Hand-over note, visit to a steel and panel distributor

The customer runs its own warehouses, with its own fitters and repair budget. It wants a driverless multi-directional forklift. Bars and panels up to 6 m long must travel lengthwise down narrow aisles, so the truck has to drive sideways as well as straight and change over on the spot. The customer's software plans the routes.

**Handling**
- 2,500 kg at a 500 mm load centre, lifted to 4,000 mm.
- To enter a rack, the whole fork blade must stand beyond the truck's front.
- Pallets 800 mm wide are also picked up from the floor and carried low.
- Fork tips must rise at least 4° so that round stock stays put, and drop at least 2°.
- 8 km/h on the main runs; 200 mm/s lifting with full load.

**Limits**
- Width 1,800 mm. Length over the forks 2,600 mm, since this lies across the aisle in sideways travel.
- Height with the forks down 2,900 mm, for the hall doors.
- Mass 4,200 kg with battery, for an upper floor.

**Site**
- Dry halls, smooth concrete with joints, two shifts.
- The chargers are 48 V. A charge must last an eight-hour shift, and the battery must be exchangeable without a crane.
- People walk in the same aisles: ISO 3691-4 applies.
- The fitters must be able to change any wheel without taking down the lifting gear or the drive.

**Business**
- About 200 trucks a year. A middle-priced product: cost matters, but downtime costs this customer more.
- We have our own machining, fabrication, painting and assembly. Foundries, forges, moulders, heat treaters, spring makers and suppliers of hydraulics and electronics are within reach.

**Design reasoning**

## Where 2.5 tonnes can stand

The length and mass limits decide the layout. With 920 mm forks, a 2,600 mm truck has 1,680 mm left for its body.

| Choice | Alternative | Why it loses |
|---|---|---|
| Load carried between two legs, then reached out | Counterbalanced truck | With its axle 250 mm behind the fork face, the load's moment is 2,500 × 0.75 = 1,875 kg·m. A 2:1 margin at 4,200 kg puts the centre of mass 0.89 m behind the axle. That is 1.14 m into a 1.68 m body with the mast in front |
| Whole mast rolls forward | Scissor reach on the fork carriage | The payload's pull on each carriage roller rises from 27 to 52 kN (lever from the lift chains 820 + 783 mm, rollers 375 mm apart) |
| Two-stage mast | One stage; three stages | One stage stands over 4 m tall. Three add uprights for a lower height that nobody asked for |
| Three steered wheels and a caster | Four roller-rimmed wheels | All four must grip to hold direction, but reaching out leaves the rear pair only about 10 kN |

The legs stand 892 mm apart, which leaves 46 mm on each side of an 800 mm pallet. Retracted, the load centre lies 102 mm behind the load-wheel axis. A reach of 783 mm brings it 681 mm in front, and the fork face 6 mm past the noses.

I estimate the centre of mass 1.106 m behind the load wheels, and 1,050 kg moving with the mast:

- Holding down: 3,800 × 1.106 − 1,050 × 0.783 = 3,380 kg·m.
- Tipping: 2,500 × 0.681 = 1,700 kg·m. The margin is 2.0.
- Rear wheels: (3,380 − 1,700) / 1.7 = 990 kg, or 9.7 kN.
- Load wheels: about 26 kN each; I size for 28 kN on the heavier side.

## Turning on the spot

Each load wheel turns under its leg on a kingpin in two tapered bearings. The 50 mm axle is held on one side only: 28 kN × 62 mm gives 142 MPa, so it is 42CrMo4. In return it draws out after one screw, and the wheel drops free.

| Axis | Drive | Gives | Needs |
|---|---|---|---|
| Load wheel steering | 600 W, 40 × 40/28 × 80/17 = 269:1 | 1.91 Nm × 269 × 0.8 = 410 Nm, peak 820 | up to 680 Nm at standstill (estimate) |
| Rear steering | 600 W, 50 × 96/17 = 282:1 | 430 Nm, peak 860 | to be measured |
| Traction | 5.5 kW, 52/17 × 7 = 21.4:1 | 390 Nm, or 2.05 kN at the tyre | 6,300 kg × 9.81 × 2% = 1.24 kN |

The traction motor stands still on the steering axis, so its power cables never twist. A four-point slewing ring carries the gear case below it.

A rigid fourth wheel could lift the drive wheel at a floor joint, so the caster rides on a sprung arm. The spring is squeezed 28 mm at about 90 N/mm: 2.5 kN × 313/193 = 4.1 kN at the swivel, plus the caster's own weight. A jack screw resets it as the drive tyre wears.

## Lifting, reaching, tilting

**Lift.** Two 50 mm cylinders push the inner mast 1,978 mm, and two leaf chains double that. They lift 2 × 2,770 + 290 kg, or 57 kN, at 57,200 / 3,927 mm² = 14.6 MPa. A 40 mm rod, 1,983 mm out and taken as pinned, buckles at 65 kN and carries 29 kN. Each chain pulls 13.6 kN of its 75.6 kN. At 120 mm/s the cylinders take 28 L/min from a 12 cc pump.

**Reach.** Four rollers run in channels along the legs. The payload alone puts 24.5 × 1,198/600 = 49 kN on the front pair. Plain channel would roll out, so I order mast channel in 25MnV. One 50/40 cylinder pulls with 707 mm² × 16 MPa = 11.3 kN. A 7 MPa relief holds its push to 13.7 kN.

**Tilt.** The load turns the fork frame with 24.5 kN × 643 mm = 15.8 kNm. The cylinder sits 375 mm below the pivots and pushes back with 42 kN, at 13.5 MPa on its 63 mm bore.

## Making 200 a year

This number pays for jigs and sand patterns, but not for dies. Most of the truck is therefore cut plate.

| Pieces | Material | Process | What it asks of the shape |
|---|---|---|---|
| Chassis, carriages, mast ties | S355 | laser or plasma cut, welded | flat blanks; seats bored where they matter |
| Rails, outer uprights | S355 class, ordered as 25MnV mast channel | sawn, drilled | one constant section |
| Leg sides, bumper, covers | S235; hoods and tail covers DC01 | laser, rolled or folded | open bends |
| Ballast | S235 | flame cut | plain slabs |
| Gear case | cast steel | sand cast, milled | 1.5° draft from one parting plane |
| Drive rim | ductile iron | sand cast, turned | parting on its web |
| Wheel hubs, pistons, glands | cast iron | turned from cast bar | round |
| Clevis pins, load-wheel axles, steering pinions | 42CrMo4 | turned; pins and pinions hardened and ground | straight seats |
| Traction spur gears | 16MnCr5 | hobbed, case hardened | splined bores, but a round one in the idler |

Bought: forged forks, inner mast profile, motors, slewing ring, bevel set, bearings, chains, tilt cylinder, pump, valves, battery, controls, scanners. The forks are made to order, because the hook spacing follows no standard class.

## Hoses that follow a moving mast

The mast's hoses and cables cross above the battery and hang in an energy chain (R125) beside the mast. The tilt hoses pass over the sheaves beside the chains. Each is made up in three lengths, so a worn one is replaced alone. The cables of the load wheels' steering and of the nose scanners run inside the legs.

## People in the aisle

Seven safety scanners cover the flanks, the tail and the way ahead. The pair between the legs sees neither past low forks nor before the noses, and alone would hold the truck to 0.3 m/s forks first. So each leg carries one more on the outer side of its nose, 15 mm behind the nose's front and 83 mm out from the leg. It hangs under a 12 mm plate and scans at 170 mm; a folded guard covers its cable where this enters the leg. Two-channel encoders report speed, steering, reach and height to a safety controller. The navigation scanner stands on a tower at 2.5 m, where the mast still shades part of its forward view.

## Assembly and repair

1. Weld, bore and paint the chassis.
2. Fit the reach cylinder, control panel, load wheels, caster and drive unit, then the pump, valves and tank.
3. Nest the mast, screw it to the reach carriage, roll both into the rails and cap them.
4. Hang the fork frame, roll in the battery and close the covers.

The 665 kg battery leaves sideways on four rollers, once a hood, a side panel and a battery lock are unscrewed. The drive wheel comes off its six bolts through a hatch, with the tail jacked up. The caster has its own hatch.

## Check against the brief

| Target | Verdict |
|---|---|
| 2,500 kg at 500 mm | tipping margin 2.0 and 14.6 MPa by calculation; the strength of mast, fork frame and legs isn't shown and must be worked out; tipping test to come |
| Lift 4,000 mm | 4,002 mm at the fork heel by geometry; chains, mast and tyres can use up these 2 mm under full load, so the cylinders need more stroke before the test |
| Straight and sideways travel, changed on the spot | met for range; standstill torque to be tested |
| Loads 6 m long | not shown: they overhang the forks by 2.6 m or more on each side; sag and sway must be worked out |
| Routes from the customer's software | open: the vehicle controller has Ethernet, but a radio link isn't in the model yet |
| Blade beyond the front | by geometry, forks level: 6 mm past the noses, 1.6 mm past the screw heads on them; to be tested, as the last 14 mm of reach squeeze the end buffers; if 13.7 kN can't do that by calculation, they must be shorter |
| 800 mm pallet carried low | met: 892 mm gap |
| Tilt 4° up, 2° down | met: 5° and 3°, but full down-tilt needs the forks about 70 mm up, or the tips touch the floor |
| 8 km/h | 9 km/h by calculation in every direction, as the nose scanners watch the way ahead beside low forks and pallets; safe stopping isn't shown: a full load takes 3.5 s, or 4.4 m, and the scanners' fields must reach past that |
| Lift 200 mm/s | 240 mm/s by calculation; to be tested |
| Width 1,800 mm | met: 1,760 mm over the nose scanners |
| Length 2,600 mm | met: about 2,300 mm |
| Height 2,900 mm | met: 2,582 mm |
| Mass 4,200 kg | 3,800 kg estimated; to be weighed |
| 48 V, exchange without a crane | met by layout, onto a roller table, with a hood, a side panel and a battery lock off |
| Eight-hour charge | to be tested: 80% of 19.2 kWh allows 1.9 kW on average; a full load at 8 km/h takes 2.75 kW at the tyre, so the routes' average must be worked out first |
| Wheel changes | met by layout; to be tried on the first truck |
| ISO 3691-4 | to be tested |
| Middle price | not costed |

Still open:

- With a load at full height, a side load wheel would lift at little over 1 m/s² (estimate), so the truck only creeps there. Its limit of 1.2 m/s² for driving and braking must come down there too.
- Reached out, the drive wheel may keep only 9.7 − 5.9 = 3.8 kN when the caster trails badly, and less at full height. This wheel alone brakes the truck, so reached out I hold it to 0.3 m/s: at a grip of 0.5, 1.9 kN slows 6,300 kg by 0.3 m/s² and stops it in 0.15 m. At full height the wheel's load has to be calculated before release, and that distance measured.
- Reached out with a load, the load wheels steer only while rolling. The customer has yet to be asked whether the routes allow this.
- The scanners don't see a wedge before low forks or a low load; before a pallet 1,200 mm long it is 0.43 m deep. It can be entered only through a watched field, and the truck then waits for a key. If the risk assessment finds this too little, the wedge needs its own sensor.

design.py (build123d, millimetres) builds the pieces and their assembly, and ends with product, the parts list, where each made piece names the folder of its shop programs. Its other words: bodies: what moves as one, the first standing still; joins: how the copies of a body hold; joints: a tree, each at 0 in the pose drawn; stops: copies that meet at the end of a range; loops: pins that close a linkage; couples: gears, screws, belts and cables; rolls: how it runs on the floor; springs: their two ends; cables: drawn only; order: each copy with the way it comes from, and how far; show: about six seconds of the product at work; along: threaded on before the wire is fixed; bends: pressed aside as the other moves; carries: the load of its use; yearly: how many are made in a year; spec: the ratings, loads, sizes and flows of such a product; drives: what moves each axis; tools: tool points with their payload; tolerances: datums, sizes and fits that matter, by piece. Part 1 of 8:

FILE: design.py
"""Multi-directional reach forklift for automation: 2,500 kg, two-stage 4 m mast.

The origin lies on the floor between the kingpins. The forks point to -y, so the truck's left is +x.
Plates of a weldment are drawn from that weldment's datum, about their own middle plane.
"""
import math
from functools import cache

from build123d import *


# ---------------------------------------------------------------- sizes

UP, DOWN, LEFT, RIGHT, BACK, FRONT = (0, 0, 1), (0, 0, -1), (1, 0, 0), (-1, 0, 0), (0, 1, 0), (0, -1, 0)
SIDES = (1, -1)
PITCH = {3: 0.5, 4: 0.7, 5: 0.8, 6: 1, 8: 1.25, 10: 1.5, 12: 1.75, 14: 1.5, 16: 2, 24: 1.5}  # M14 x 1.5 and M24 x 1.5 are the hose ports
CLEAR = {3: 3.4, 4: 4.5, 5: 5.5, 6: 6.6, 8: 9, 10: 11, 12: 13.5, 16: 17.5}
KEYS = {25: (8, 4, 3.3)}  # DIN 6885: width, depth in the shaft, depth in the hub
SPLINES, SPLINE_PLAY, SPLINE_TOP = {20: (16, 4), 25: (21, 5)}, 0.09, 0.2  # ISO 14, six splines: minor diameter, width; room at the flanks (H11/d10, off the shaft) and over the tops
PRESS, SEAT, RUN = 0.06, 0.015, 0.05  # on the shaft: over for a press fit, over under a bearing (m5), under for a running fit
TIGHT, KEY_PLAY, SQUEEZE = 0.02, 0.1, 0.6  # a bearing's housing is under size (N7), a tapered bearing's seat (n5) and a hub's keyway (D10) are over; a lip seal stands into its bore or rod
EDGE_BREAK = 0.3  # every cut blank is deburred to this; it is drawn on the covers and the body's outer plates


def circle_of(count, radius, first=0):
    return [(radius * math.cos(math.radians(first + k * 360 / count)), radius * math.sin(math.radians(first + k * 360 / count))) for k in range(count)]


def grid(xs, ys):
    return [(x, y) for x in xs for y in ys]


# Main sizes
HALF_WIDTH, HALF_GAP, HALF_TRACK, TAIL_HALF = 797.5, 446, 652, 595
WHEELBASE, REAR_X, NOSE_Y, CLEARANCE, LEG_TOP = 1700, 363, -175, 80, 320
REACH, LIFT, LIFTED, TILT_UP, TILT_DOWN = 783, 1978, 137, 5, 3
PAYLOAD, LOAD_CENTRE = 2500, 500

# Legs
CHANNEL_H, CHANNEL_WALL, CHANNEL_W = 144, 18, 50
RAIL_Z = LEG_TOP - CHANNEL_H / 2
SIDE_T, SPINE_T, COVER_T, CORNER_R = 12, 20, 6, 108
LEG_FRONT, WALL_TOP, SPINE_X = NOSE_Y + SIDE_T, LEG_TOP - COVER_T, HALF_GAP + CHANNEL_W
BOX_IN, BOX_OUT = SPINE_X + SPINE_T, HALF_WIDTH - SIDE_T
SKIRT_Z, BAND_Z, SKIRT_X, BAND_X, NOSE_END, SKIRT_END = 135, 220, 535, 592, -55, 150
CAP_OUT, CAP_SCREW_X, CAP_SCREW_ZS, BUFFER_X = 505, 487, (RAIL_Z - 30, RAIL_Z + 30), 462
CAP_SLOT, CAP_SLOT_Z, CAP_PLUG_Z = (36, 26), 282, 222  # the track is greased through the slot; a screw shuts the hole that drains it
COVER_END, COVER_SCREW_YS = 780, (-20, 230, 480, 730)
DECK_Z, DECK_T, DECK_END, RIB_YS = 250, 25, 468, (206, 781)
DECK_DRAINS = grid((-100, 100), (-75, 250))
LEG_CABLE_X, LEG_CABLE_Z = 548, 200
PORT_D, POWER_PORT_D, SCANNER_PORT_D = 44, 80, 20  # cable ways, each lined by a rubber bush
LEG_TAPER_Y, LEG_TAPER_X = 800, 776  # behind the side panel's face a flank runs in, out of the corner scanner's way
LEG_WEIGHT, LEG_WEIGHT_AT = (180, 590, 200), (662, 1100)  # all ballast of the legs lies on the drive wheel's side, and holds that side's load wheel down
DECK_WEIGHT, DECK_WEIGHT_AT = (170, 300, 200), (605, 850)

# Body
FRONT_WALL_Y, FRONT_WALL_T, REAR_WALL_Y, REAR_WALL_T = 1060, 12, 1462, 15
BAY_Y, TAIL_FRONT = FRONT_WALL_Y + FRONT_WALL_T, REAR_WALL_Y + REAR_WALL_T
BODY_HALF, ROOF_TOP, ROOF_T, UPPER_SIDE_Z, LID_T, SKIN_T = 508, 1293, 8, 1090, 3, 2
ROOF_Z, LID_Z = ROOF_TOP - ROOF_T, ROOF_TOP - LID_T
WINDOW_HALF, WINDOW_ZS, PLUG_AT, PLUG_WAY = 135, (1153, 1258), (0, 1205), (42, 130, 40)
PLUG_PLATE_SCREWS = grid((-152, 152), (1160, 1250))
TAIL_R, BUMPER_T, SHELF_Z, SHELF_T = TAIL_HALF - REAR_X, 10, 506, 25
TAIL_Y, SHELF_TOP = WHEELBASE + TAIL_R, SHELF_Z + SHELF_T
POST_X, POST_W, POST_T, TAIL_SCREW_ZS = 330, 60, 12, (590, 911.5, 1233)
LID_SCREWS = [*grid((-520, 0, 520), [REAR_WALL_Y + REAR_WALL_T / 2]), *grid((-POST_X, POST_X), [TAIL_Y - SKIN_T - POST_T / 2])]
STOP_BUTTON_AT = (1600, 1180)
TAIL_WEIGHT, TAIL_WEIGHT_AT, WEIGHT_SCREWS = (250, 380, 200), (-20, 1715), grid([0], (-75, 75))
HATCHES, HATCH_Y, HATCH_GAP, HATCH_R = {1: (130, 400), -1: (210, 205)}, 1590, 1.5, 12  # at the drive wheel and at the caster: inner edge and top
HATCH_TAB, HATCH_TAB_ZS, HATCH_LAP, HATCH_SCREWS = (55, 100, 12), {1: (142, 338), -1: (142,)}, 20, grid([20], (-28, 28))
JACK_PAD, JACK_PAD_T = (90, 30), 25
HOSE_SLOT, REAR_SLOT_X, FRONT_SLOT, FRONT_SLOT_Z = (100, 44), -285, (110, 60), 1108
HOSE_PORT, POWER_PORT, SIGNAL_PORT, REACH_PORT = (440, 1130), (-110, 1205), (220, 1205), (-172, 250)
SHELF_PORTS = [(LEG_CABLE_X, 1525), (-LEG_CABLE_X, 1525), (REACH_PORT[0], 1540)]
FLOOR_T, FLOOR_HALF, BATTERY, BATTERY_Y = 20, 566, (1130, 350, 660), 1267
BATTERY_ROLLER_D, BATTERY_ROLLER_Z, BATTERY_ROLLER_XS, BEARER_T = 38, 364, (-480, -160, 160, 480), 10
BATTERY_Z, BATTERY_GUIDE, LOCK_SCREW_YS = BATTERY_ROLLER_Z + BATTERY_ROLLER_D / 2, 25, (1150, 1270)
BEARER_HALF, BEARER_Y, GUIDE_FLARE = 505, BATTERY[1] / 2 + 2, 15
LOCK_YS, LOCK_SCREW_Z, LOCK_BLOCK_T, LOCK_BLOCK_TOP = (LOCK_SCREW_YS[0] - 25, LOCK_SCREW_YS[1] + 25), 358, 25, 376  # high enough over the deck for a socket
FAN, FAN_AT, FAN_SCREWS, FAN_GUARD_RS = (140, 38), [(50, 1150), (210, 1150)], grid((-62.25, 62.25), (-62.25, 62.25)), (60, 51, 42, 33)

# Side panels and hoods
PANEL_Y, PANEL_T, PANEL_IN, PANEL_TOP, TONGUE = 832, 6, 498, 638, (540, 760, 690)
HOOD_IN, HOOD_OUT, HOOD_Z, HOOD_KNEE, HOOD_APEX, HOOD_APEX_X, HOOD_END, HOOD_BEND = 512, 803, 640, 958, 1298, 599, 1460, 6
HOOD_Y, CHEEK_END = PANEL_Y - SKIN_T, FRONT_WALL_Y - 4
HOOD_SLOPE = math.atan2(HOOD_APEX - HOOD_KNEE, HOOD_END - HOOD_Y)
HOOD_TAPER = math.atan2(HOOD_OUT - HOOD_APEX_X, HOOD_END - HOOD_Y)
PANEL_TAPER = math.atan2(HALF_WIDTH - TAIL_HALF, HOOD_END - PANEL_Y)
HOOD_SCREWS, HOOD_PINS, HOOD_PIN = grid((570, 730), [665]), grid([550], (1130, 1250)), (10, 24)  # a hood slides back onto two pins
FOOT_L, FOOT_W, FOOT_T, FOOT_HOLE = 36, 36, 8, 21
CONSOLE_XS, CONSOLE_YS, CONSOLE_KNEE, CONSOLE_TOP, CONSOLE_T = (272, 505), (1066, 1200, 1415), 1382, 1453, 4
DISPLAY_AT, CONSOLE_STOP_AT, KEY_AT, CONSOLE_PORT = (350, 1375), (465, 1405), (465, 1340), (390, 1290)
TOWER_Y, TOWER_DEPTH, TOWER_T, TOWER_FOOT_Z, TOWER_BASE_T, TOWER_TOP = 1250, 120, 4, 1337, 12, 2455
TOWER_Z, TOWER_HALVES, TOWER_FLARE_Z = TOWER_FOOT_Z + TOWER_BASE_T, (175, 128, 92), 1480
TOWER_MID, TOWER_POST_D, TOWER_POSTS = TOWER_Y + TOWER_DEPTH / 2, 25, grid((-235, 235), (TOWER_Y - 10, TOWER_Y + TOWER_DEPTH + 10))

# Load wheels and their steering
LOAD_D, LOAD_W, LOAD_HUB_D, HUB_RECESS, BOND = 220, 114, 186, 5, 0.04
BRACKET_Z, BRACKET_T, BRACKET_R, CHEEK_Y, CHEEK_T, SPIGOT_D, KING_SPIGOT_D = 223, 25, 110, -62, 35, 40, 80
CHEEK_HALF, AXLE_HEAD = 66, (62, 6)
WHEEL_BEARING, KING_BEARING, PINION_BEARING, CASTER_BEARING = (50, 90, 20), (90, 125, 23, 23, 18), (25, 47, 15, 15, 11.5), (30, 62, 16)  # d, D, T; tapered ones (ISO 355) also B and C
KING_BEARING_ZS, HOUSING_D, SLEEVE_D, PINION_BEARING_ZS = (250, 279), 140, 64, (230, 261)
KING_TOP, HOUSING_FLANGE_D, HOUSING_SCREWS = KING_BEARING_ZS[1] + KING_BEARING[2], 180, circle_of(8, 80, 22.5)
KING_CAP, KING_CAP_SCREWS = (102, 9), circle_of(4, 28, 45)
CODE_RING, READ_HEAD_XS, READ_HEAD_SCREWS = (112, 8), (56.5, 84), grid([72], (-10, 10))
STEER_MODULE, PINION_TEETH, SECTOR_TEETH, RING_TEETH, BACKLASH = 3, 17, 80, 96, 0.15
SECTOR_T, SECTOR_IN, SECTOR_SPAN = 18, 86, 225
SECTOR_SCREWS = [(99 * math.sin(math.radians(a)), 99 * math.cos(math.radians(a))) for a in (-100, -50, 0, 50, 100)]
PINION_Y, PINION_Z, PINION_W = STEER_MODULE * (PINION_TEETH + SECTOR_TEETH) / 2, 203, 22
PULLEY_TEETH, BELT_PITCH, BELT_CENTRES, BELT_W = (40, 28), 8, 263.6, 21  # 8MGT-800 belt
PULLEY_Z, PULLEY_HUB, SHAFT_D, KEY_L = 276, 30, 25, 25
GEARMOTOR_Y, GEARMOTOR_SCREWS, GEARMOTOR_H, ENCODER_SCREWS = PINION_Y + BELT_CENTRES, grid((-58, 58), (-42, 42)), 105, [(-28, 0), (28, 0)]

# Drive unit, about the wheel's centre
DRIVE_D, DRIVE_W, RIM_D, RIM_DISC, RIM_WALL, RIM_PILOT, RIM_PAD_R, RIM_GRIP = 380, 165, 286, (-58, -42), 10, 60, 78, 24
DRIVE_Z = DRIVE_D / 2
GEAR_MODULE, GEAR_TEETH, GEAR_Z, GEAR_W, BEVEL_RATIO = 2.5, (17, 18, 52), 217, 24, 7
IDLER_Y, IDLER_BORE = GEAR_MODULE * (GEAR_TEETH[0] + GEAR_TEETH[1]) / 2, 22  # seat of an HK 1620 needle bearing
IDLER_PIN, IDLER_PIN_DEPTHS, MOTOR_SEAL = (16, 60), (15, 6.5), (50, 62, 7)  # the pin stands in both the case and the lid
BEVEL_Y = IDLER_Y + GEAR_MODULE * (GEAR_TEETH[1] + GEAR_TEETH[2]) / 2
DRUM_R, DRUM_YS, CHAMBER_R, CHAMBER_Y, BOSS_R, BOSS_Y, NECK = 122, (88, 176), 106, 98, 62, -12, (58, 43)
TRAY_ZS, TRAY_R, LOBE_R, POCKET_R, POCKET_LOBE_R, POCKET_Z, CASE_LID_T, CASE_COVER_T = (194, 256), 140, 86, 110, 70.5, 208, 19.5, 5
HUB_BEARING, HUB_BEARING_YS, BEVEL_BEARING, BEVEL_BEARING_ZS = (50, 80, 20, 20, 15.5), (-12, 70), (30, 62, 17.25, 16, 14), (114, 190.75)
HUB_CUP_INSET, BEVEL_CUP_INSET = HUB_BEARING[2] - HUB_BEARING[4], BEVEL_BEARING[2] - BEVEL_BEARING[4]  # all tapered pairs stand back to back, so the cups end short of the cones
HUB_CAGE_D, BEVEL_CAGE_D, BEVEL_CAGE_Z = 76, 57, 112  # room for the cages beside the cups
CROWN_YS, CROWN_R, CARRIER_T, RETAINER_T, SHIM_T = (90, 146), 100, 10, 6, 1
CROWN_SPLINE, CROWN_SPLINE_Y, SPLINE_BACKLASH, RELIEF_D = (1.25, 34, 20), 106, 0.06, 39  # involute spline 45 x 34 x 1.25: module, teeth, pressure angle
COVER_SCREWS, CARRIER_SCREWS, WHEEL_BOLTS = circle_of(8, 114, 22.5), circle_of(6, 51), circle_of(6, 58)
IDLER_BOSS, RETAINER_R, BREATHER_AT, DRAIN_PLUG_AT = 32, 52, (0, BEVEL_Y + 48), (0, 92)
RETAINER_SCREWS = [(x, BEVEL_Y + y) for x, y in circle_of(4, 42, 45)]
RING_SCREWS, SHELF_RING_SCREWS = circle_of(8, 125, 112.5), circle_of(8, 83, 22.5)
LOBE_SCREWS, LID_DOWELS = [(x, BEVEL_Y + y) for x, y in circle_of(8, 78.5, 45)[:3]], [(-125, 0), (125, 0)]
RING_Z, RING_H, RING_RACE, RING_BALL = DRIVE_Z + TRAY_ZS[1] + CASE_LID_T, 35, 204, 12
RING_PILOT, INNER_RING_H, RING_BALL_Z, LID_DOWEL, LID_DOWEL_DEPTH, GREASE_HOLE_AT = 1.5, 37, 488, (8, 45), 16, (0, -135)
RING_DOWEL_SLOT, RING_DOWEL_DEPTH = (10, LID_DOWEL[0] + KEY_PLAY), 14
MOTOR_D, MOTOR_H, MOTOR_SPIGOT, MOTOR_SHAFT, MOTOR_SCREWS, BRAKE_SCREWS = 190, 340, 100, 20, circle_of(4, 115, 45), circle_of(3, 66)
STEER_X, STEER_SPIGOT, STEER_H, STEER_SCREWS = REAR_X - STEER_MODULE * (PINION_TEETH + RING_TEETH) / 2, 70, 290, grid((-44, 44), (-44, 44))

# Caster
CASTER_D, CASTER_W, CASTER_HUB_D, CASTER_TRAIL, BLADE_T, CASTER_GAP = 204, 76, 164, 45, 25, 6
CASTER_TOP_Z, CASTER_TOP_T, SWIVEL_BEARING, SWIVEL_BEARING_ZS, SWIVEL_HOUSING_D = 225, 20, (60, 85, 17, 17, 14), (250, 273), 100
ARM_HALF, ARM_END, SPRING_Y, SPRING_D, SPRING_WIRE, SPRING_COILS, SPRING_FREE = 110, 1906, 1820, 84, 13, 9, 244  # soft enough to leave the drive wheel its grip, however the caster trails
SEAT_T, SEAT_R, SEAT_SCREWS, JACK_L, JACK_TRAVEL, JACK_DIMPLE = 12, 68, circle_of(4, 57, 45), 55, 16, (16.5, 3)  # the jack screw is let back as the drive tyre wears
ARM_DROOP, ARM_TRAVEL, ARM_STOP, ARM_STOP_X, ARM_STOP_PITCH = 12, 36, (60, 32, 25), -320, 32  # at the arm's end; 6 down and 17 up at the wheels
ARM_STOP_ZS = (DECK_Z - ARM_DROOP - ARM_STOP[2] / 2, DECK_Z + DECK_T + ARM_TRAVEL + ARM_STOP[2] / 2)
ARM_STOP_SCREWS = grid([ARM_STOP_X + s * ARM_STOP_PITCH / 2 for s in SIDES], ARM_STOP_ZS)
LUG_T, LUG_R, SHORT_LUG, LONG_LUG, PIN_D, LUG_X = 12, 22, 30, 45, 20, 25
ARM_PIN, ARM_LUG_XS = (TAIL_FRONT + SHORT_LUG, DECK_Z + DECK_T + SHORT_LUG), (60, 73)

# Cylinders
BORE, ROD_D, BARREL_D, COLLAR_D, GLAND_THREAD = 50, 40, 60, 70, 56
BASE_L, BASE_SPIGOT, PISTON_L, GLAND_L, GLAND_FLANGE, COLLAR_L, COLLAR_SOCKET, EYE = 28, 3, 30, 40, 8, 56, 16, 17
BASE_PORT, COLLAR_PORT, GLAND_GROOVE, GLAND_THREAD_L, O_RING, PISTON_O_RING = 11, 27, 4, 14, (54, 3), (24, 2)
PISTON_SPIGOT, ROD_SOCKET, ROD_SOCKET_MOUTH, ROD_THREADS = (24, 10), 12, 29.5, (46, 35)
LEAD_IN, COLLAR_BORE, COLLAR_CONE, STOP_TUBE_L = (0.4, 2), 53, (50.4, 5), 60  # the seals' lead-ins: a rod's or barrel's depth and length, the collar's least diameter and length
CYLINDER_X, CYLINDER_Y, CYLINDER_Z, CLAMP_Z, CLAMP_SCREW_YS = 330, 1003, 371, 2243, (905, 935)
BASE_STUB_GAP = 1.5  # a lift cylinder's stub ends short of its washer, also in the thinnest plate as rolled
DRAIN_HOSE_AT, DRAIN_D, STRAP_ZS = (374, 962), 8, (1590, 1860, 2055, 2310)
REACH_Z, REACH_PIN_Y, KEEL_TOP = 175, TAIL_Y - BUMPER_T - LUG_R - 1, 148

# Mast
MAST_CHANNEL = "hot-rolled mast channel 144 x 50 x 18 in 25MnV, 440 MPa yield at least"  # plain S355 channel would roll out under the rollers' 850 MPa
INNER_X, INNER_Y, INNER_ZS, INNER_W, INNER_WEB_T, TRACK = 177, 872, (200, 2710), 75, 15, 108.4
OUTER_X, OUTER_Y, OUTER_ZS, OUTER_LIP_W, OUTER_LIP_TOP = 312, 893, (92, 2582), 22, 2402
INNER_WEB, INNER_BACK, OUTER_BACK = INNER_X + CHANNEL_W - CHANNEL_WALL + INNER_WEB_T, INNER_Y + CHANNEL_H / 2, OUTER_Y + CHANNEL_H / 2
ROLLER, STUB_D, STUB_COLLAR, LONG_COLLAR = (55, 107.7, 31), 64, 10, 36
ROLLER_GAP, SIDE_PLAY, PAD_T, PAD_SHIM, PAD_WEAR = 3, 0.3, 7, (6.4, 50, 0.5), 1.5  # a bronze pad in each roller guides it along the web
PAD_SEAT = ROLLER[2] + ROLLER_GAP - SIDE_PLAY - PAD_T
FOOT_ROLLER_Z, TOP_ROLLER_Z = 250, 2540
STUB_PAD, STUB_PAD_LOW, STUB_PAD_BEVEL, FOOT_SPIGOT_D, RING_WELD = (80, 120, 30), 40, 5, 50, 6  # a spigot ends short, for its ring weld
TOP_STUB_SCREWS, STUB_DOWEL, KEEPER_T = circle_of(4, 20, 45), (16, 40), 3
INNER_TIE_T, INNER_TIE_H, OUTER_TIE_T, TIE_HALF, TIE_H = 16, 120, 20, 295, 124
INNER_TIE_ZS, OUTER_TIE_ZS, THIN_TIE_ZS, ANCHOR_TIE_ZS = (345, 1849), (1030, 1725), (1262, 1612), (2192, 2232)
TIE_SCREW_XS, ANCHOR_GUSSET, ANCHOR_GUSSET_X, GUSSET_NOSE = (-88, 88), (115, 200, 12), 278, 15
FOOT_PLATE_TOP, FOOT_ARCH, MAST_SCREWS = 760, (240, 128), [*grid((-200, 200), (160, 250, 345)), *grid((-100, 100), [345])]
FOOT_SLIT, FOOT_SMALL_HOLES, FOOT_LOW_HOLES = (128, 243, 260), [*grid((-113, 113), (508, 538)), *grid((-60, 60), (440, 466))], grid((-29, 29), [154])
LIFT_TEE, DRAIN_TEE = (190, 560), (120, 735)
HEAD_ZS, HEAD_HALF, HEAD_BACK, TOP_TIE_ZS = (2660, 2700), 366, 1042, (2407, 2616)
HEAD_SKIRT_Z, SHEAVE_WEB_Z, SHEAVE_WEB_T = 2615, 2520, 10
HEAD_ROOT_X, HEAD_ROOT_R = 240, 25  # where the head's arms step back to pass the outer uprights
CHAIN_X, CHAIN_D, CHAIN_R, SHEAVE_Y, SHEAVE_Z, SHEAVE_W, SHEAVE_R = 155, 12, 70, 992, 2574, 54, 74
SHEAVE_BEARING, BIG_PIN_D, SHEAVE_LUG_X, SHEAVE_X, HOSE_X, HEIGHT_WIRE_Y = (40, 68, 38), 40, 34, 147, 130, 1010
CHAIN_GROOVE, HOSE_GROOVE = 30, 13  # ISO 4347 asks 28.9 between the flanges for an LH1234 chain
UNION_YS, UNION_L, CHAIN_SENSOR = (890, 1028), 20, (16.5, 38, 10)  # the tilt hoses are coupled at the anchor lug and at the anchor tie
STOP_BLOCK, STOP_SCREW_Y = (20, 90, 24), 25
LAMP_BAR_XS, LAMP_BAR_ZS, LAMP_Y, LAMP_X, LAMP_ZS = (287, 388), (1612, 1956), 1038, 379, (1704, 1640)

# Reach carriage
REACH_PLATE_X, REACH_PLATE_T, REACH_ROLLER_YS, EAR_TOP = 409, 25, (700, 1300), 460
REACH_WALL_Y, REACH_WALL_T, REACH_WALL_ZS, REACH_DECK_ZS, REACH_DECK_END = OUTER_BACK + OUTER_TIE_T, 25, (100, 380), (126, 300), 1200
WALL_STEP_X, WALL_ARCH, SEAT_OUT = 225, (145, 230, 116), CYLINDER_X + 55

# Energy chain, which hangs beside the mast and takes hoses and cables over the reach stroke
LOOP_R, LOOP_ZS, LOOP_LOW, LOOP_STANDOFF = 125, (1020, 1150), 490, 25  # 1,290 long between its brackets; full reach takes 1,190
LOOP_YS = (FRONT_WALL_Y - LOOP_STANDOFF, FRONT_WALL_Y - LOOP_STANDOFF - 2 * LOOP_R)
LOOP_BRACKET, LOOP_WINDOW, LOOP_SCREWS, CHAIN_ARM_T = (104, 43, 40), (88, 25), grid((-30, 30), [-33]), 8
MAIN_HOSE_R = 90  # pressure and lift hose are compact two-wire DN 12, which bends to this at the least

# Fork carriage, tilt frame and forks
CARRIAGE_X, CARRIAGE_T, CARRIAGE_Y, CARRIAGE_TOP, CARRIAGE_ROLLER_ZS = 140, 25, 750, 1088, (415, 790)
FACE_ZS, OCTAGON, OVAL, OVAL_SCREWS = (440, 1022), (122, 470, 720, 30), (190, 170, 908), grid((-108, 108), [908])
OVAL_HOLES, CORNER_RIB = grid((-17, 17), [891]), (56, 12, 10)
CARRIAGE_HOLES = grid([835], (520, 660, 870))  # a side plate is held by them for boring
ANCHOR_Z, ANCHOR_T, ANCHOR_RELIEF, WAIST_Y, PIVOT, BUSH_D = 560, 30, 8, 868, (745, 770), 44
PIVOT_CHEEK_T, PIVOT_CHEEK_R, PIVOT_PLAY, PIVOT_NOTCH = 20, 35, 1, (32, 80)  # arm and cheek hold the pin on both sides of its bush
PIVOT_DIMPLE, PIVOT_SCREW_L, TILT_ARM_R = (8.5, 3), 20, 38
TILT_ARM_X = CARRIAGE_X + CARRIAGE_T + PIVOT_PLAY
FORK_Y, FORK_Z, FORK_X, FORK_L, FORK_W, FORK_T, FORK_H, FORK_TIP = 602, 320, 298, 920, 120, 40, 572, (12, 28, 50, 60)
BAR_Y, BAR_T, BAR_H, BAR_HALF, BAR_ZS, BAR_LIP = FORK_Y + FORK_T, 35, 80, 380, (356, 811), (16, 13)
BAR_NOTCH, BAR_NOTCHES, BAR_SCREW_ZS = (16, 10), [0, *[s * x for s in SIDES for x in (62, 165, 215, FORK_X, 326)]], (388, 418, 749, 779)  # spread 244 to 772
BAR_GATE = 136  # in the lower lip: a fork goes on and off here
UPPER_BAR_T, BAR_RIB, BAR_GUSSET, HOOK_PLAY = 60, (45, 20), (140, 36, 6), 0.8
UPPER_BAR_BACK = BAR_Y + UPPER_BAR_T
HOOK_W, HOOK_HS, HOOK_LIP, END_T, END_TOP = 100, (40, 80), (BAR_LIP[0] + 0.5, BAR_LIP[1] - 1), 20, 897
TILT_Z, TILT_BASE_Y = FACE_ZS[0] - LONG_LUG, 912
TILT_EYE_Y = BAR_Y + BAR_T + SHORT_LUG
TILT_PIN_D, TILT_LUG_T, TILT_LUG_R, TILT_LUG_X, SET_SCREW_L = 30, 20, 25, 29, 10
REST_Y, REST_W, REST_T, REST_R, REST_ZS, REST_RAIL_Z = 690, 40, 12, 80, (640, 1340), 1004
REST_BARS, REST_SCREW_ZS, SENSOR_ZS = (-256, -86, 86, 256), (665, 869), (1045, 1303)
TIP_SENSOR, TIP_WAY_D, TIP_WAY_EXIT = (8, 40), 5, (FORK_T, -20)
PALLET_SENSOR, PALLET_SENSOR_AT, PALLET_TAB, PALLET_NUT = (12, 40), (-75, 684, 340), (36, 6, 694), (17, 4)  # the tab: width, thickness, place

# Hydraulic and electric bay
PUMP_AT, PUMP_STAND, PUMP_MOUNTS, MOUNT_H = (-20, 1710), (200, 230, 170, 6), grid((-78, 78), (-78, 78)), 25
STAND_SCREWS, PUMP_Z, PUMP_PORT_X, PUMP_PORT_Z = grid((-70, 70), (-142, 142)), SHELF_TOP + PUMP_STAND[2] + MOUNT_H, 66, -110
TANK_XS, TANK_YS, TANK_TOP, TANK_T, TANK_END_T = (-530, -200), (1580, 1745), 1000, 3, 8
FILTER_AT, FILLER_AT, SUCTION_AT, TANK_DRAIN_AT = (-280, 1662), (-440, 1662), (1710, PUMP_Z + PUMP_PORT_Z), (1662, SHELF_TOP + 22)
VALVE_AT, VALVE, VALVE_SCREWS = (-215, 1820), (150, 90, 110), grid((-62, 62), (-32, 32))
BOARD_PANEL_XS, BOARD_PANEL_ZS, BOARD_PANEL_T = (-200, 490), (640, 1275), 8
BOARD_PANEL_Y, BOARD_PANEL_SCREWS = TAIL_FRONT + BOARD_PANEL_T, grid((-185, 475), (655, 1010, 1260))
INVERTER, INVERTER_AT = (200, 190, 70), [(350, 1150), (90, 1150)]
STEER_DRIVE, STEER_DRIVE_AT = (110, 130, 48), [(390, 900), (250, 900), (110, 900)]
CONVERTER, CONVERTER_AT = (160, 90, 50), [(-70, 900)]
CONTROLLER, CONTROLLER_AT = (170, 100, 42), [(360, 720), (150, 720)]
MONITOR, MONITOR_AT = (270, 54, 42), [(250, 802)]
CONTACTOR, CONTACTOR_AT, FUSE, FUSE_AT = (70, 80, 60), [(-60, 1060)], (40, 90, 60), [(-140, 1090), (5, 1005)]
PRECHARGE, PRECHARGE_AT = (110, 60, 40), [(-95, 982)]
FUSE_BOX, FUSE_BOX_AT = (340, 60, 50), [(225, 1008)]
BOARD, BOARD_AT, BOARD_HOLES, STANDOFF_H = (150, 100, 1.6), (-70, 720), grid((-69, 69), (-44, 44)), 12
BOARD_PLUGS = [(60, 0), (-10, -38)]  # supply and bus; valve coils
SCANNER_D, SCANNER_H, SCANNER_SOCKET, SCANNER_HOLES, SCANNER_PORT = 78, 80, (46, 16), grid((-25, 25), [0]), (645, 210)
CORNER_SCANNER, CORNER_TURN, FORK_SCANNER, HANGER_T = (768, 1777, 230), 125, (360, 770, 190), 12  # each hangs by its top, and scans 60 below it
NOSE_SCANNER, NOSE_TURN, NOSE_PORT = (840, -120, 230), 20, (10, 290)  # it stays behind the nose's front; its cable enters the leg above the deck
CABLE_GUARD, CABLE_GUARD_ZS = (830, -35, 35), (195, 306)
TAIL_SCANNER, LEDGE_HALF, LEDGE_DEPTH, LEDGE_RISE = (-100, TAIL_Y, 110), 50, 50, 102  # this one stands on its top, in a notch of the bumper
INCLINOMETER, INCLINOMETER_AT, SENSOR_BOX, SENSOR_BOX_AT = (90, 56, 24), (325, 765), (96, 56, 24), (-328, 765)
SOUNDER_AT, PRESSURE_SENSOR_ZS, PRESSURE_SENSOR_L = (-100, 950), (72, 98), 36
REACH_ENCODER_AT, HEIGHT_ENCODER_AT, WIRE_ENCODER = (-95, 250), (-250, 1787), (70, 90, 50)


# ---------------------------------------------------------------- features


def seat(point, way):
    """A place at the point, with its z along the way."""
    return Plane(origin=point, x_dir=BACK if abs(way[0]) > 0.9 else LEFT, z_dir=way).location


def on_z(points, z, about=(0, 0)):
    return [(about[0] + x, about[1] + y, z) for x, y in points]


def on_y(points, y, about=(0, 0)):
    return [(about[0] + x, y, about[1] + z) for x, z in points]


def on_x(points, x, about=(0, 0)):
    return [(x, about[0] + y, about[1] + z) for y, z in points]


def outline(*corners, mode=Mode.ADD):
    """A polygon in the open sketch; a corner's third number is its radius."""
    with BuildSketch() as shape:
        Polygon(*[c[:2] for c in corners], align=None)
        for x, y, radius in (c for c in corners if len(c) == 3):
            fillet(shape.vertices().sort_by_distance((x, y, 0))[0], radius)
    add(shape.sketch, mode=mode)


def symmetric(*half):
    """The corners of one half, followed by their mirror images."""
    return [*half, *[(-c[0], *c[1:]) for c in reversed(half)]]


def frame(x0, x1, y0, y1, radius=0, mode=Mode.ADD):
    outline(*[(x, y, radius) if radius else (x, y) for x, y in ((x0, y0), (x1, y0), (x1, y1), (x0, y1))], mode=mode)


def discs(centres, d, mode=Mode.SUBTRACT):
    with Locations(*centres):
        Circle(d / 2, mode=mode)


def profile(*corners):
    """The half section (radius, z) of a turned piece; a corner's third number is its chamfer."""
    with BuildSketch() as shape:
        Polygon(*[c[:2] for c in corners], align=None)
        for r, z, size in (c for c in corners if len(c) == 3):
            chamfer(shape.vertices().sort_by_distance((r, z, 0))[0], size)
    return Plane.XZ * shape.sketch


def strip(corners, thickness, radius):
    """The section of a bent strip. The corners trace its outside, turning left; the radius is the inner one."""
    points = [Vector(*c) for c in corners]
    lefts = [(b - a).normalized().rotate(Axis.Z, 90) for a, b in zip(points, points[1:])]
    shifts = [lefts[0], *[(a + b) / (1 + a.dot(b)) for a, b in zip(lefts, lefts[1:])], lefts[-1]]
    turns = [0, *[a.cross(b).Z for a, b in zip(lefts, lefts[1:])], 0]
    outer = [(p.X, p.Y, radius + thickness * (turn > 0)) if turn else (p.X, p.Y) for p, turn in zip(points, turns)]
    inside = [p + shift * thickness for p, shift in zip(points, shifts)]
    inner = [(p.X, p.Y, radius + thickness * (turn < 0)) if turn else (p.X, p.Y) for p, turn in zip(inside, turns)]
    outline(*outer, *reversed(inner))


def block(x0, x1, y0, y1, z0, z1, mode=Mode.ADD):
    with Locations((x0, y0, z0)):
        Box(x1 - x0, y1 - y0, z1 - z0, align=(Align.MIN,) * 3, mode=mode)


def pegs(points, way, d, length, mode=Mode.ADD):
    with Locations(*[seat(p, way) for p in points]):
        Cylinder(d / 2, length, align=(Align.CENTER, Align.CENTER, Align.MIN), mode=mode)


def holes(points, way, d, depth):
    pegs(points, way, d, depth, Mode.SUBTRACT)


def tapped(points, way, d, depth):
    """Blind threads, drilled three pitches deeper."""
    holes(points, way, d, depth)
    holes(points, way, round(d - PITCH[d], 1), depth + 3 * PITCH[d])


def countersunk(points, way, d, depth):
    """Holes for ISO 10642 screws."""
    holes(points, way, CLEAR[d], depth)
    with Locations(*[seat(p, way) for p in points]):
        Cone(1.12 * d, d / 2, 0.62 * d, align=(Align.CENTER, Align.CENTER, Align.MIN), mode=Mode.SUBTRACT)


def break_edges(p, thickness, size):
    """Chamfers the outline and the cut-outs of a cut panel on both its faces. Size 0 leaves the blank as the laser cuts it."""
    if size:
        skins = [face for face in p.faces() if 2 * face.area > thickness * sum(edge.length for edge in face.edges())]
        rims = [edge for face in skins for edge in face.edges() if not edge.is_closed]
        chamfer([edge for edge in rims if rims.count(edge) == 1], size)


def hub_keyway(d, z0, z1):
    width, _, depth = KEYS[d]
    block(0, d / 2 + depth, -(width + KEY_PLAY) / 2, (width + KEY_PLAY) / 2, z0, z1, Mode.SUBTRACT)


def key_shape(d, z, length):
    """The outline of a round-ended key, on the floor of its keyway."""
    width, depth, _ = KEYS[d]
    with BuildSketch(Plane.YZ.offset(d / 2 - depth)) as shape:
        with Locations((0, z)):
            SlotOverall(length, width, rotation=90)
    return shape.sketch


def key_height(d):
    return KEYS[d][1] + KEYS[d][2] - 0.3


def spline(d, hub=False):
    """The section of a six-spline shaft, or of the hole that it fits; they centre on the minor diameter."""
    minor, width = SPLINES[d]
    with BuildSketch() as shape:
        Circle((minor if hub else minor - TIGHT) / 2)
        for turn in (0, 60, 120):
            Rectangle(d + 2 * SPLINE_TOP, width if hub else width - SPLINE_PLAY, rotation=turn)
        if not hub:
            Circle(d / 2, mode=Mode.INTERSECT)
    return shape.sketch


def gear(module, teeth, pressure=20, backlash=BACKLASH, depths=(1.25, 1)):
    """The outline of an involute gear or spline with a tooth on +x; depths: of root and tip, in modules."""
    pitch, angle = module * teeth / 2, math.radians(pressure)
    base, root, tip = pitch * math.cos(angle), pitch - depths[0] * module, pitch + depths[1] * module

    def flank(radius, centre, side):
        roll = math.acos(min(base / radius, 1))
        half = (math.pi * module / 2 - backlash) / (2 * pitch) + math.tan(angle) - angle - math.tan(roll) + roll
        return radius * math.cos(centre + side * half), radius * math.sin(centre + side * half)

    low, edges = max(base, root), []
    for k in range(teeth):
        centre, following = 2 * math.pi * k / teeth, 2 * math.pi * (k + 1) / teeth
        for side in (-1, 1):
            edges.append(Edge.make_three_point_arc(*[flank(r, centre, side) for r in (low, (low + tip) / 2, tip)]))
            if low > root:
                edges.append(Edge.make_line(flank(root, centre, side), flank(low, centre, side)))
        edges += [Edge.make_line(flank(tip, centre, -1), flank(tip, centre, 1)), Edge.make_line(flank(root, centre, 1), flank(root, following, -1))]
    face = Face(Wire(edges))
    return face if face.normal_at().Z > 0 else -face


def two_circles(first, second, apart):
    """A circle about the origin, joined by tangents to one further along y."""
    lean = math.asin((first - second) / apart)
    x, y = math.cos(lean), math.sin(lean)
    with BuildSketch() as shape:
        with BuildLine():
            ThreePointArc((-first * x, first * y), (0, -first), (first * x, first * y))
            ThreePointArc((second * x, apart + second * y), (0, apart + second), (-second * x, apart + second * y))
            for s in SIDES:
                Line((s * first * x, first * y), (s * second * x, apart + second * y))
        make_face()
    return shape.sketch


def mirrored(piece):
    with BuildPart() as p:
        add(piece)
        mirror(about=Plane.YZ, mode=Mode.REPLACE)
    return p.part


def channel(length):
    """A rolled channel along z, with its back on x = 0, open towards -x."""
    with BuildSketch() as shape:
        frame(-CHANNEL_W, 0, -CHANNEL_H / 2, CHANNEL_H / 2)
        frame(-CHANNEL_W, -CHANNEL_WALL, CHANNEL_WALL - CHANNEL_H / 2, CHANNEL_H / 2 - CHANNEL_WALL, mode=Mode.SUBTRACT)
    extrude(shape.sketch, length, dir=UP)


def case_screws(size):
    """The two fixing holes of a bought box on its long middle line, or four at the corners of a large one."""
    w, h = size[0] / 2 - 7, size[1] / 2 - 7
    return grid((-w, w), (-h, h)) if min(size[:2]) > 150 else grid((-w, w), [0]) if w > h else grid([0], (-h, h))


def fixings(size, centres):
    return [(x + u, z + v) for x, z in centres for u, v in case_screws(size)]


def foot_hole(foot):
    return tuple((foot * Pos(FOOT_HOLE, 0, FOOT_T)).position)


def panel_feet(side):
    """Where the three feet of a side panel lie: one before it, two inside its slanted wall."""
    wall = Pos(side * HALF_WIDTH, PANEL_Y, LEG_TOP) * Rot(0, 0, side * math.degrees(PANEL_TAPER))
    return [Pos(side * (PANEL_IN + 30), PANEL_Y, LEG_TOP) * Rot(0, 0, -90),
            *[wall * Pos(-side * PANEL_T, along, 0) * Rot(0, 0, 90 + side * 90) for along in (110, 460)]]


CONSOLE_FEET = [Pos(CONSOLE_XS[0], 1110, ROOF_TOP) * Rot(0, 0, 180), *[Pos(x, CONSOLE_YS[2], ROOF_TOP) * Rot(0, 0, 90) for x in (300, 420)]]
TANK_FEET = [Pos(x, y, SHELF_TOP) * Rot(0, 0, turn) for x, y, turn in ((TANK_XS[0], 1620, 180), (TANK_XS[0], 1705, 180), (TANK_XS[1], 1620, 0))]


def scanner_places(at, turn=0):
    """Left and right; a scanner's blind side is its +y."""
    return [Pos(s * at[0], at[1], at[2]) * Rot(0, 0, s * turn) for s in SIDES]


def scanner_holes(place):
    return [tuple((place * Pos(*hole)).position)[:2] for hole in SCANNER_HOLES]


def hood_under(y):
    """The height of the underside of a hood's slope."""
    return HOOD_KNEE + (y - HOOD_Y) * math.tan(HOOD_SLOPE) - SKIN_T / math.cos(HOOD_SLOPE)


def tilt_length(angle):
    """Pin to pin of the tilt cylinder with the fork tips raised by the angle."""
    eye = Vector(0, TILT_EYE_Y - PIVOT[0], TILT_Z - PIVOT[1]).rotate(Axis.X, -angle) + Vector(0, *PIVOT)
    return (eye - Vector(0, TILT_BASE_Y, TILT_Z)).length


def collar_top(stroke):
    """From a cylinder's base shoulder to the mouth of its collar."""
    return BASE_L + BASE_SPIGOT + PISTON_L + stroke + GLAND_L


# ---------------------------------------------------------------- legs


@cache
def make_reach_rail():
    with BuildPart() as p:
        channel(REAR_WALL_Y - LEG_FRONT)
        tapped([(CAP_SCREW_X - SPINE_X, z - RAIL_Z, 0) for z in CAP_SCREW_ZS], UP, 10, 22)
    return p.part


@cache
def make_leg_spine(edge_break=EDGE_BREAK):
    with BuildPart() as p:
        with BuildSketch(Plane.YZ):
            outline((LEG_FRONT, SKIRT_Z), (SKIRT_END, CLEARANCE), (REAR_WALL_Y, CLEARANCE), (REAR_WALL_Y, WALL_TOP), (LEG_FRONT, WALL_TOP))
        extrude(amount=SPINE_T / 2, both=True)
        tapped(on_z(grid([0], COVER_SCREW_YS), WALL_TOP), DOWN, 6, 14)
        break_edges(p, SPINE_T, edge_break)
    return p.part


@cache
def make_left_leg_side(edge_break=EDGE_BREAK):
    back = REAR_WALL_Y + SIDE_T
    with BuildPart() as p:
        with BuildSketch(Plane.XY.offset(CLEARANCE)):
            strip([(HALF_WIDTH, NOSE_END), (HALF_WIDTH, LEG_TAPER_Y), (LEG_TAPER_X, back), (TAIL_HALF, back)], SIDE_T, CORNER_R - SIDE_T)
        extrude(amount=WALL_TOP - CLEARANCE)
        with BuildSketch(Plane.YZ):
            outline((NOSE_END, CLEARANCE), (SKIRT_END, CLEARANCE), (NOSE_END, SKIRT_Z))
        extrude(amount=HALF_WIDTH, mode=Mode.SUBTRACT)
        tapped(on_z(grid([HALF_WIDTH - SIDE_T / 2], COVER_SCREW_YS), WALL_TOP), DOWN, 6, 14)
        holes(on_y([SCANNER_PORT], back), FRONT, SCANNER_PORT_D, SIDE_T)  # scanner cable
        holes([(HALF_WIDTH, *NOSE_PORT)], RIGHT, SCANNER_PORT_D, SIDE_T)  # nose scanner's cable
        break_edges(p, SIDE_T, edge_break)
    return p.part


@cache
def make_right_leg_side(edge_break=EDGE_BREAK):
    return mirrored(make_left_leg_side(edge_break))


@cache
def make_left_nose(edge_break=EDGE_BREAK):
    under_rail = LEG_TOP - CHANNEL_H - 1
    with BuildPart() as p:
        with BuildSketch(Plane.XY.offset(SKIRT_Z)):
            strip([(HALF_GAP + 4, NOSE_Y), (HALF_WIDTH, NOSE_Y), (HALF_WIDTH, NOSE_END)], SIDE_T, CORNER_R - SIDE_T)
        extrude(amount=WALL_TOP - SKIRT_Z)
        with BuildSketch(Plane.XZ):
            outline((SKIRT_X, SKIRT_Z), (HALF_WIDTH, SKIRT_Z), (HALF_WIDTH, BAND_Z), (BAND_X, BAND_Z, 20))
            frame(HALF_GAP, CAP_OUT + 1, under_rail, WALL_TOP)
        extrude(amount=-NOSE_Y, mode=Mode.SUBTRACT)
        break_edges(p, SIDE_T, edge_break)
    return p.part


@cache
def make_right_nose(edge_break=EDGE_BREAK):
    return mirrored(make_left_nose(edge_break))


@cache
def make_leg_deck():
    with BuildPart() as p:
        with BuildSketch():
            inner, outer = BOX_IN - HALF_TRACK, BOX_OUT - HALF_TRACK
            outline((inner, LEG_FRONT), (outer, LEG_FRONT, CORNER_R - SIDE_T), (outer, DECK_END), (inner, DECK_END))
            discs([(0, 0)], HOUSING_D)
            discs(HOUSING_SCREWS, 10)
            discs([(0, PINION_Y)], SLEEVE_D)
            discs([(0, GEARMOTOR_Y)], 40)  # the gearmotor slides in from behind
            frame(-20, 20, GEARMOTOR_Y, DECK_END, mode=Mode.SUBTRACT)
            discs([(x, GEARMOTOR_Y + y) for x, y in GEARMOTOR_SCREWS], CLEAR[16])  # wide, to fit and tension the belt
            discs(DECK_DRAINS, 8)
        extrude(amount=DECK_T / 2, both=True)
    return p.part


@cache
def make_leg_floor(edge_break=EDGE_BREAK):
    with BuildPart() as p:
        with BuildSketch():
            front = RIB_YS[0] - SIDE_T / 2
            taper = math.atan2(HALF_WIDTH - LEG_TAPER_X, REAR_WALL_Y + SIDE_T - LEG_TAPER_Y)
            knee = LEG_TAPER_Y - SIDE_T * math.tan(taper / 2)
            outline((BOX_IN, front), (BOX_OUT, front), (BOX_OUT, knee), (BOX_OUT - (REAR_WALL_Y - knee) * math.tan(taper), REAR_WALL_Y, CORNER_R - SIDE_T), (BOX_IN, REAR_WALL_Y))
            with Locations((HALF_TRACK, 610)), GridLocations(40, 1, 5, 1):  # air for the steering motor
                SlotOverall(240, 18, rotation=90, mode=Mode.SUBTRACT)
        extrude(amount=SIDE_T / 2, both=True)
        break_edges(p, SIDE_T, edge_break)
    return p.part


@cache
def make_splash_rib():
    with BuildPart() as p:
        with BuildSketch(Plane.XZ):
            frame(BOX_IN, BOX_OUT, CLEARANCE + SIDE_T, DECK_Z)
        extrude(amount=SIDE_T / 2, both=True)
    return p.part


@cache
def make_leg_rib():
    with BuildPart() as p:
        with BuildSketch(Plane.XZ):
            frame(BOX_IN, BOX_OUT, CLEARANCE + SIDE_T, WALL_TOP)
            discs([(LEG_CABLE_X, LEG_CABLE_Z)], PORT_D)
        extrude(amount=SIDE_T / 2, both=True)
    return p.part


@cache
def make_rear_deck(edge_break=EDGE_BREAK):
    back = REAR_WALL_Y + SIDE_T
    with BuildPart() as p:
        with BuildSketch():
            outline((SPINE_X, COVER_END + 1), (HALF_WIDTH, COVER_END + 1), (HALF_WIDTH, back, CORNER_R), (TAIL_HALF, back), (TAIL_HALF, REAR_WALL_Y), (SPINE_X, REAR_WALL_Y))
            discs([foot_hole(foot)[:2] for foot in panel_feet(1)], 6)
        extrude(amount=COVER_T / 2, both=True)
        break_edges(p, COVER_T, edge_break)
    return p.part


COVER_SCREWS_AT = grid((SPINE_X + SPINE_T / 2, HALF_WIDTH - SIDE_T / 2), COVER_SCREW_YS)


@cache
def make_left_leg_cover(edge_break=EDGE_BREAK):
    with BuildPart() as p:
        with BuildSketch():
            outline((SPINE_X + 0.5, NOSE_Y), (HALF_WIDTH + 3, NOSE_Y, CORNER_R), (HALF_WIDTH + 3, COVER_END), (SPINE_X + 0.5, COVER_END))
        extrude(amount=COVER_T)
        countersunk(on_z(COVER_SCREWS_AT, COVER_T), DOWN, 6, COVER_T)
        break_edges(p, COVER_T, edge_break)
    return p.part


@cache
def make_right_leg_cover(edge_break=EDGE_BREAK):
    return mirrored(make_left_leg_cover(edge_break))

@cache
def make_left_rail_cap():
    with BuildPart() as p:
        with BuildSketch(Plane.XZ):
            frame(HALF_GAP, CAP_OUT, LEG_TOP - CHANNEL_H, WALL_TOP - 0.5, 3)
            discs(grid([BUFFER_X], (RAIL_Z, CAP_PLUG_Z)), 8)
            with Locations((HALF_GAP, CAP_SLOT_Z)):
                RectangleRounded(2 * CAP_SLOT[1], CAP_SLOT[0], 12, mode=Mode.SUBTRACT)
        extrude(amount=SIDE_T / 2, both=True)
        countersunk(on_y(grid([CAP_SCREW_X], CAP_SCREW_ZS), -SIDE_T / 2), BACK, 10, SIDE_T)  # flush, so that a long load lifts past them
    return p.part


@cache
def make_right_rail_cap():
    return mirrored(make_left_rail_cap())


@cache
def make_corner_hanger():
    """It roofs a scanner, which looks from here along the leg's flank and round the tail's corner"""
    (x, y, _), r, front = CORNER_SCANNER, SCANNER_D / 2, REAR_WALL_Y + SIDE_T
    with BuildPart() as p:
        with BuildSketch():
            outline((TAIL_HALF, front), (LEG_TAPER_X - CORNER_R, front), (x + r, y - r, r), (x + r, y + r, r),
                    (TAIL_HALF + 5, y + r, 20), (TAIL_HALF + 5, HATCH_Y - 5), (TAIL_HALF, HATCH_Y - 10))  # clear of the hatch
            discs(scanner_holes(scanner_places(CORNER_SCANNER, CORNER_TURN)[0]), CLEAR[5])
        extrude(amount=HANGER_T / 2, both=True)
    return p.part


@cache
def make_nose_hanger():
    """It roofs a scanner, which looks from here ahead of the truck, past low forks and their load"""
    (x, y, _), r = NOSE_SCANNER, SCANNER_D / 2 + 1
    with BuildPart() as p:
        with BuildSketch():
            outline((HALF_WIDTH - 78, y + 20), (x - 25, y - r), (x + r, y - r, r - 1), (x + r, y + r, 20), (HALF_WIDTH - 10, y + 110))
            outline((600, NOSE_Y), (HALF_WIDTH, NOSE_Y, CORNER_R), (HALF_WIDTH, 0), (600, 0), mode=Mode.SUBTRACT)  # the leg's outside
            discs(scanner_holes(scanner_places(NOSE_SCANNER, NOSE_TURN)[0]), CLEAR[5])
        extrude(amount=HANGER_T / 2, both=True)
    return p.part


@cache
def make_cable_guard():
    """About its middle height: it covers the nose scanner's cable on its way into the leg"""
    (x, front, back), (low, high) = CABLE_GUARD, CABLE_GUARD_ZS
    with BuildPart() as p:
        with BuildSketch():
            strip([(x, front), (x, back), (HALF_WIDTH, back)], CONSOLE_T, CONSOLE_T)
        extrude(amount=(high - low) / 2, both=True)
    return p.part


def counterweight(size):
    with BuildPart() as p:
        with BuildSketch():
            RectangleRounded(size[0], size[1], 20)
        extrude(amount=size[2])
    return p.part


@cache
def make_leg_weight():
    return counterweight(LEG_WEIGHT)


@cache
def make_deck_weight():
    return counterweight(DECK_WEIGHT)


@cache
def make_tail_weight():
    with BuildPart() as p:
        add(counterweight(TAIL_WEIGHT))
        tapped(on_z(WEIGHT_SCREWS, 0), UP, 16, 32)
    return p.part


# ---------------------------------------------------------------- body


@cache
def make_front_wall(edge_break=EDGE_BREAK):
    with BuildPart() as p:
        with BuildSketch(Plane.XZ):
            outline(*symmetric((SPINE_X, LEG_TOP), (SPINE_X, HOOD_Z + 4), (BODY_HALF, HOOD_Z + 4), (BODY_HALF, ROOF_Z)))
            frame(-WINDOW_HALF, WINDOW_HALF, *WINDOW_ZS, 6, mode=Mode.SUBTRACT)
            discs(PLUG_PLATE_SCREWS, 6)
            discs([(HOSE_PORT[0] + x, LOOP_ZS[0] + z) for x, z in LOOP_SCREWS], 6)
            with Locations((HOSE_PORT[0], FRONT_SLOT_Z)):
                SlotOverall(*FRONT_SLOT, mode=Mode.SUBTRACT)
        extrude(amount=FRONT_WALL_T / 2, both=True)
        break_edges(p, FRONT_WALL_T, edge_break)
    return p.part


@cache
def make_rear_wall(edge_break=EDGE_BREAK):
    low, high, t = TAIL_HALF - BUMPER_T, TAIL_HALF - SKIN_T, REAR_WALL_T
    with BuildPart() as p:
        with BuildSketch(Plane.XZ):
            outline(*symmetric((low, CLEARANCE), (low, SHELF_TOP), (high, SHELF_TOP), (high, LID_Z)))
            discs([(0, REACH_Z)], BARREL_D + 2)
            discs([POWER_PORT], POWER_PORT_D)
            discs([SIGNAL_PORT, REACH_PORT, *[(s * LEG_CABLE_X, LEG_CABLE_Z) for s in SIDES]], PORT_D)
            with Locations((REAR_SLOT_X, HOSE_PORT[1])):
                SlotOverall(*HOSE_SLOT, mode=Mode.SUBTRACT)
            discs(BOARD_PANEL_SCREWS, 8)
            discs(fixings(WIRE_ENCODER, [REACH_ENCODER_AT]), 5)
            discs([(s * x, z) for s in SIDES for x, z in HOOD_PINS], HOOD_PIN[0])
        extrude(amount=t / 2, both=True)
        for s in SIDES:
            tapped(on_x(grid([0], TAIL_SCREW_ZS), s * high), (-s, 0, 0), 6, 14)
        tapped([(x, 0, LID_Z) for x, _ in LID_SCREWS[:3]], DOWN, 6, 14)
        break_edges(p, t, edge_break)
    return p.part


@cache
def make_battery_floor():
    with BuildPart() as p:
        with BuildSketch():
            frame(-FLOOR_HALF, FLOOR_HALF, BAY_Y, REAR_WALL_Y)
            for s in SIDES:
                with Locations((s * 320, BATTERY_Y)):
                    RectangleRounded(180, 220, 40, mode=Mode.SUBTRACT)
        extrude(amount=FLOOR_T / 2, both=True)
    return p.part


@cache
def make_lock_block():
    with BuildPart() as p:
        with BuildSketch(Plane.YZ):
            frame(*LOCK_YS, LEG_TOP + FLOOR_T, LOCK_BLOCK_TOP)
            discs(grid(LOCK_SCREW_YS, [LOCK_SCREW_Z]), 10)
        extrude(amount=LOCK_BLOCK_T / 2, both=True)
    return p.part


@cache
def make_roller_bearer():
    """It carries the rollers' spindles, and stands above them to guide the battery."""
    with BuildPart() as p:
        with BuildSketch(Plane.XZ):
            frame(-BEARER_HALF, BEARER_HALF, LEG_TOP + FLOOR_T, BATTERY_Z + BATTERY_GUIDE)
            with Locations(*[(x, BATTERY_ROLLER_Z + 29) for x in BATTERY_ROLLER_XS]):
                SlotOverall(70, 12.4, rotation=90, mode=Mode.SUBTRACT)
        extrude(amount=BEARER_T / 2, both=True)
    return p.part


@cache
def make_battery_guide():
    """From the end of a bearer's inner face: it leads the battery in at 14 degrees"""
    length, back = FLOOR_HALF - BEARER_HALF, BATTERY_Y - BAY_Y - BEARER_Y
    with BuildPart() as p:
        with BuildSketch():
            outline((0, 0), (length, GUIDE_FLARE), (length, back), (-15, back), (-15, BEARER_T), (0, BEARER_T))
        extrude(amount=BATTERY_GUIDE / 2, both=True)
    return p.part


@cache
def make_battery_lock():
    with BuildPart() as p:
        with BuildSketch(Plane.YZ):
            frame(*LOCK_YS, LEG_TOP + 0.5, BATTERY_Z + 70, 4)
            discs(grid(LOCK_SCREW_YS, [LOCK_SCREW_Z]), CLEAR[10])
        extrude(amount=SIDE_T / 2, both=True)
    return p.part
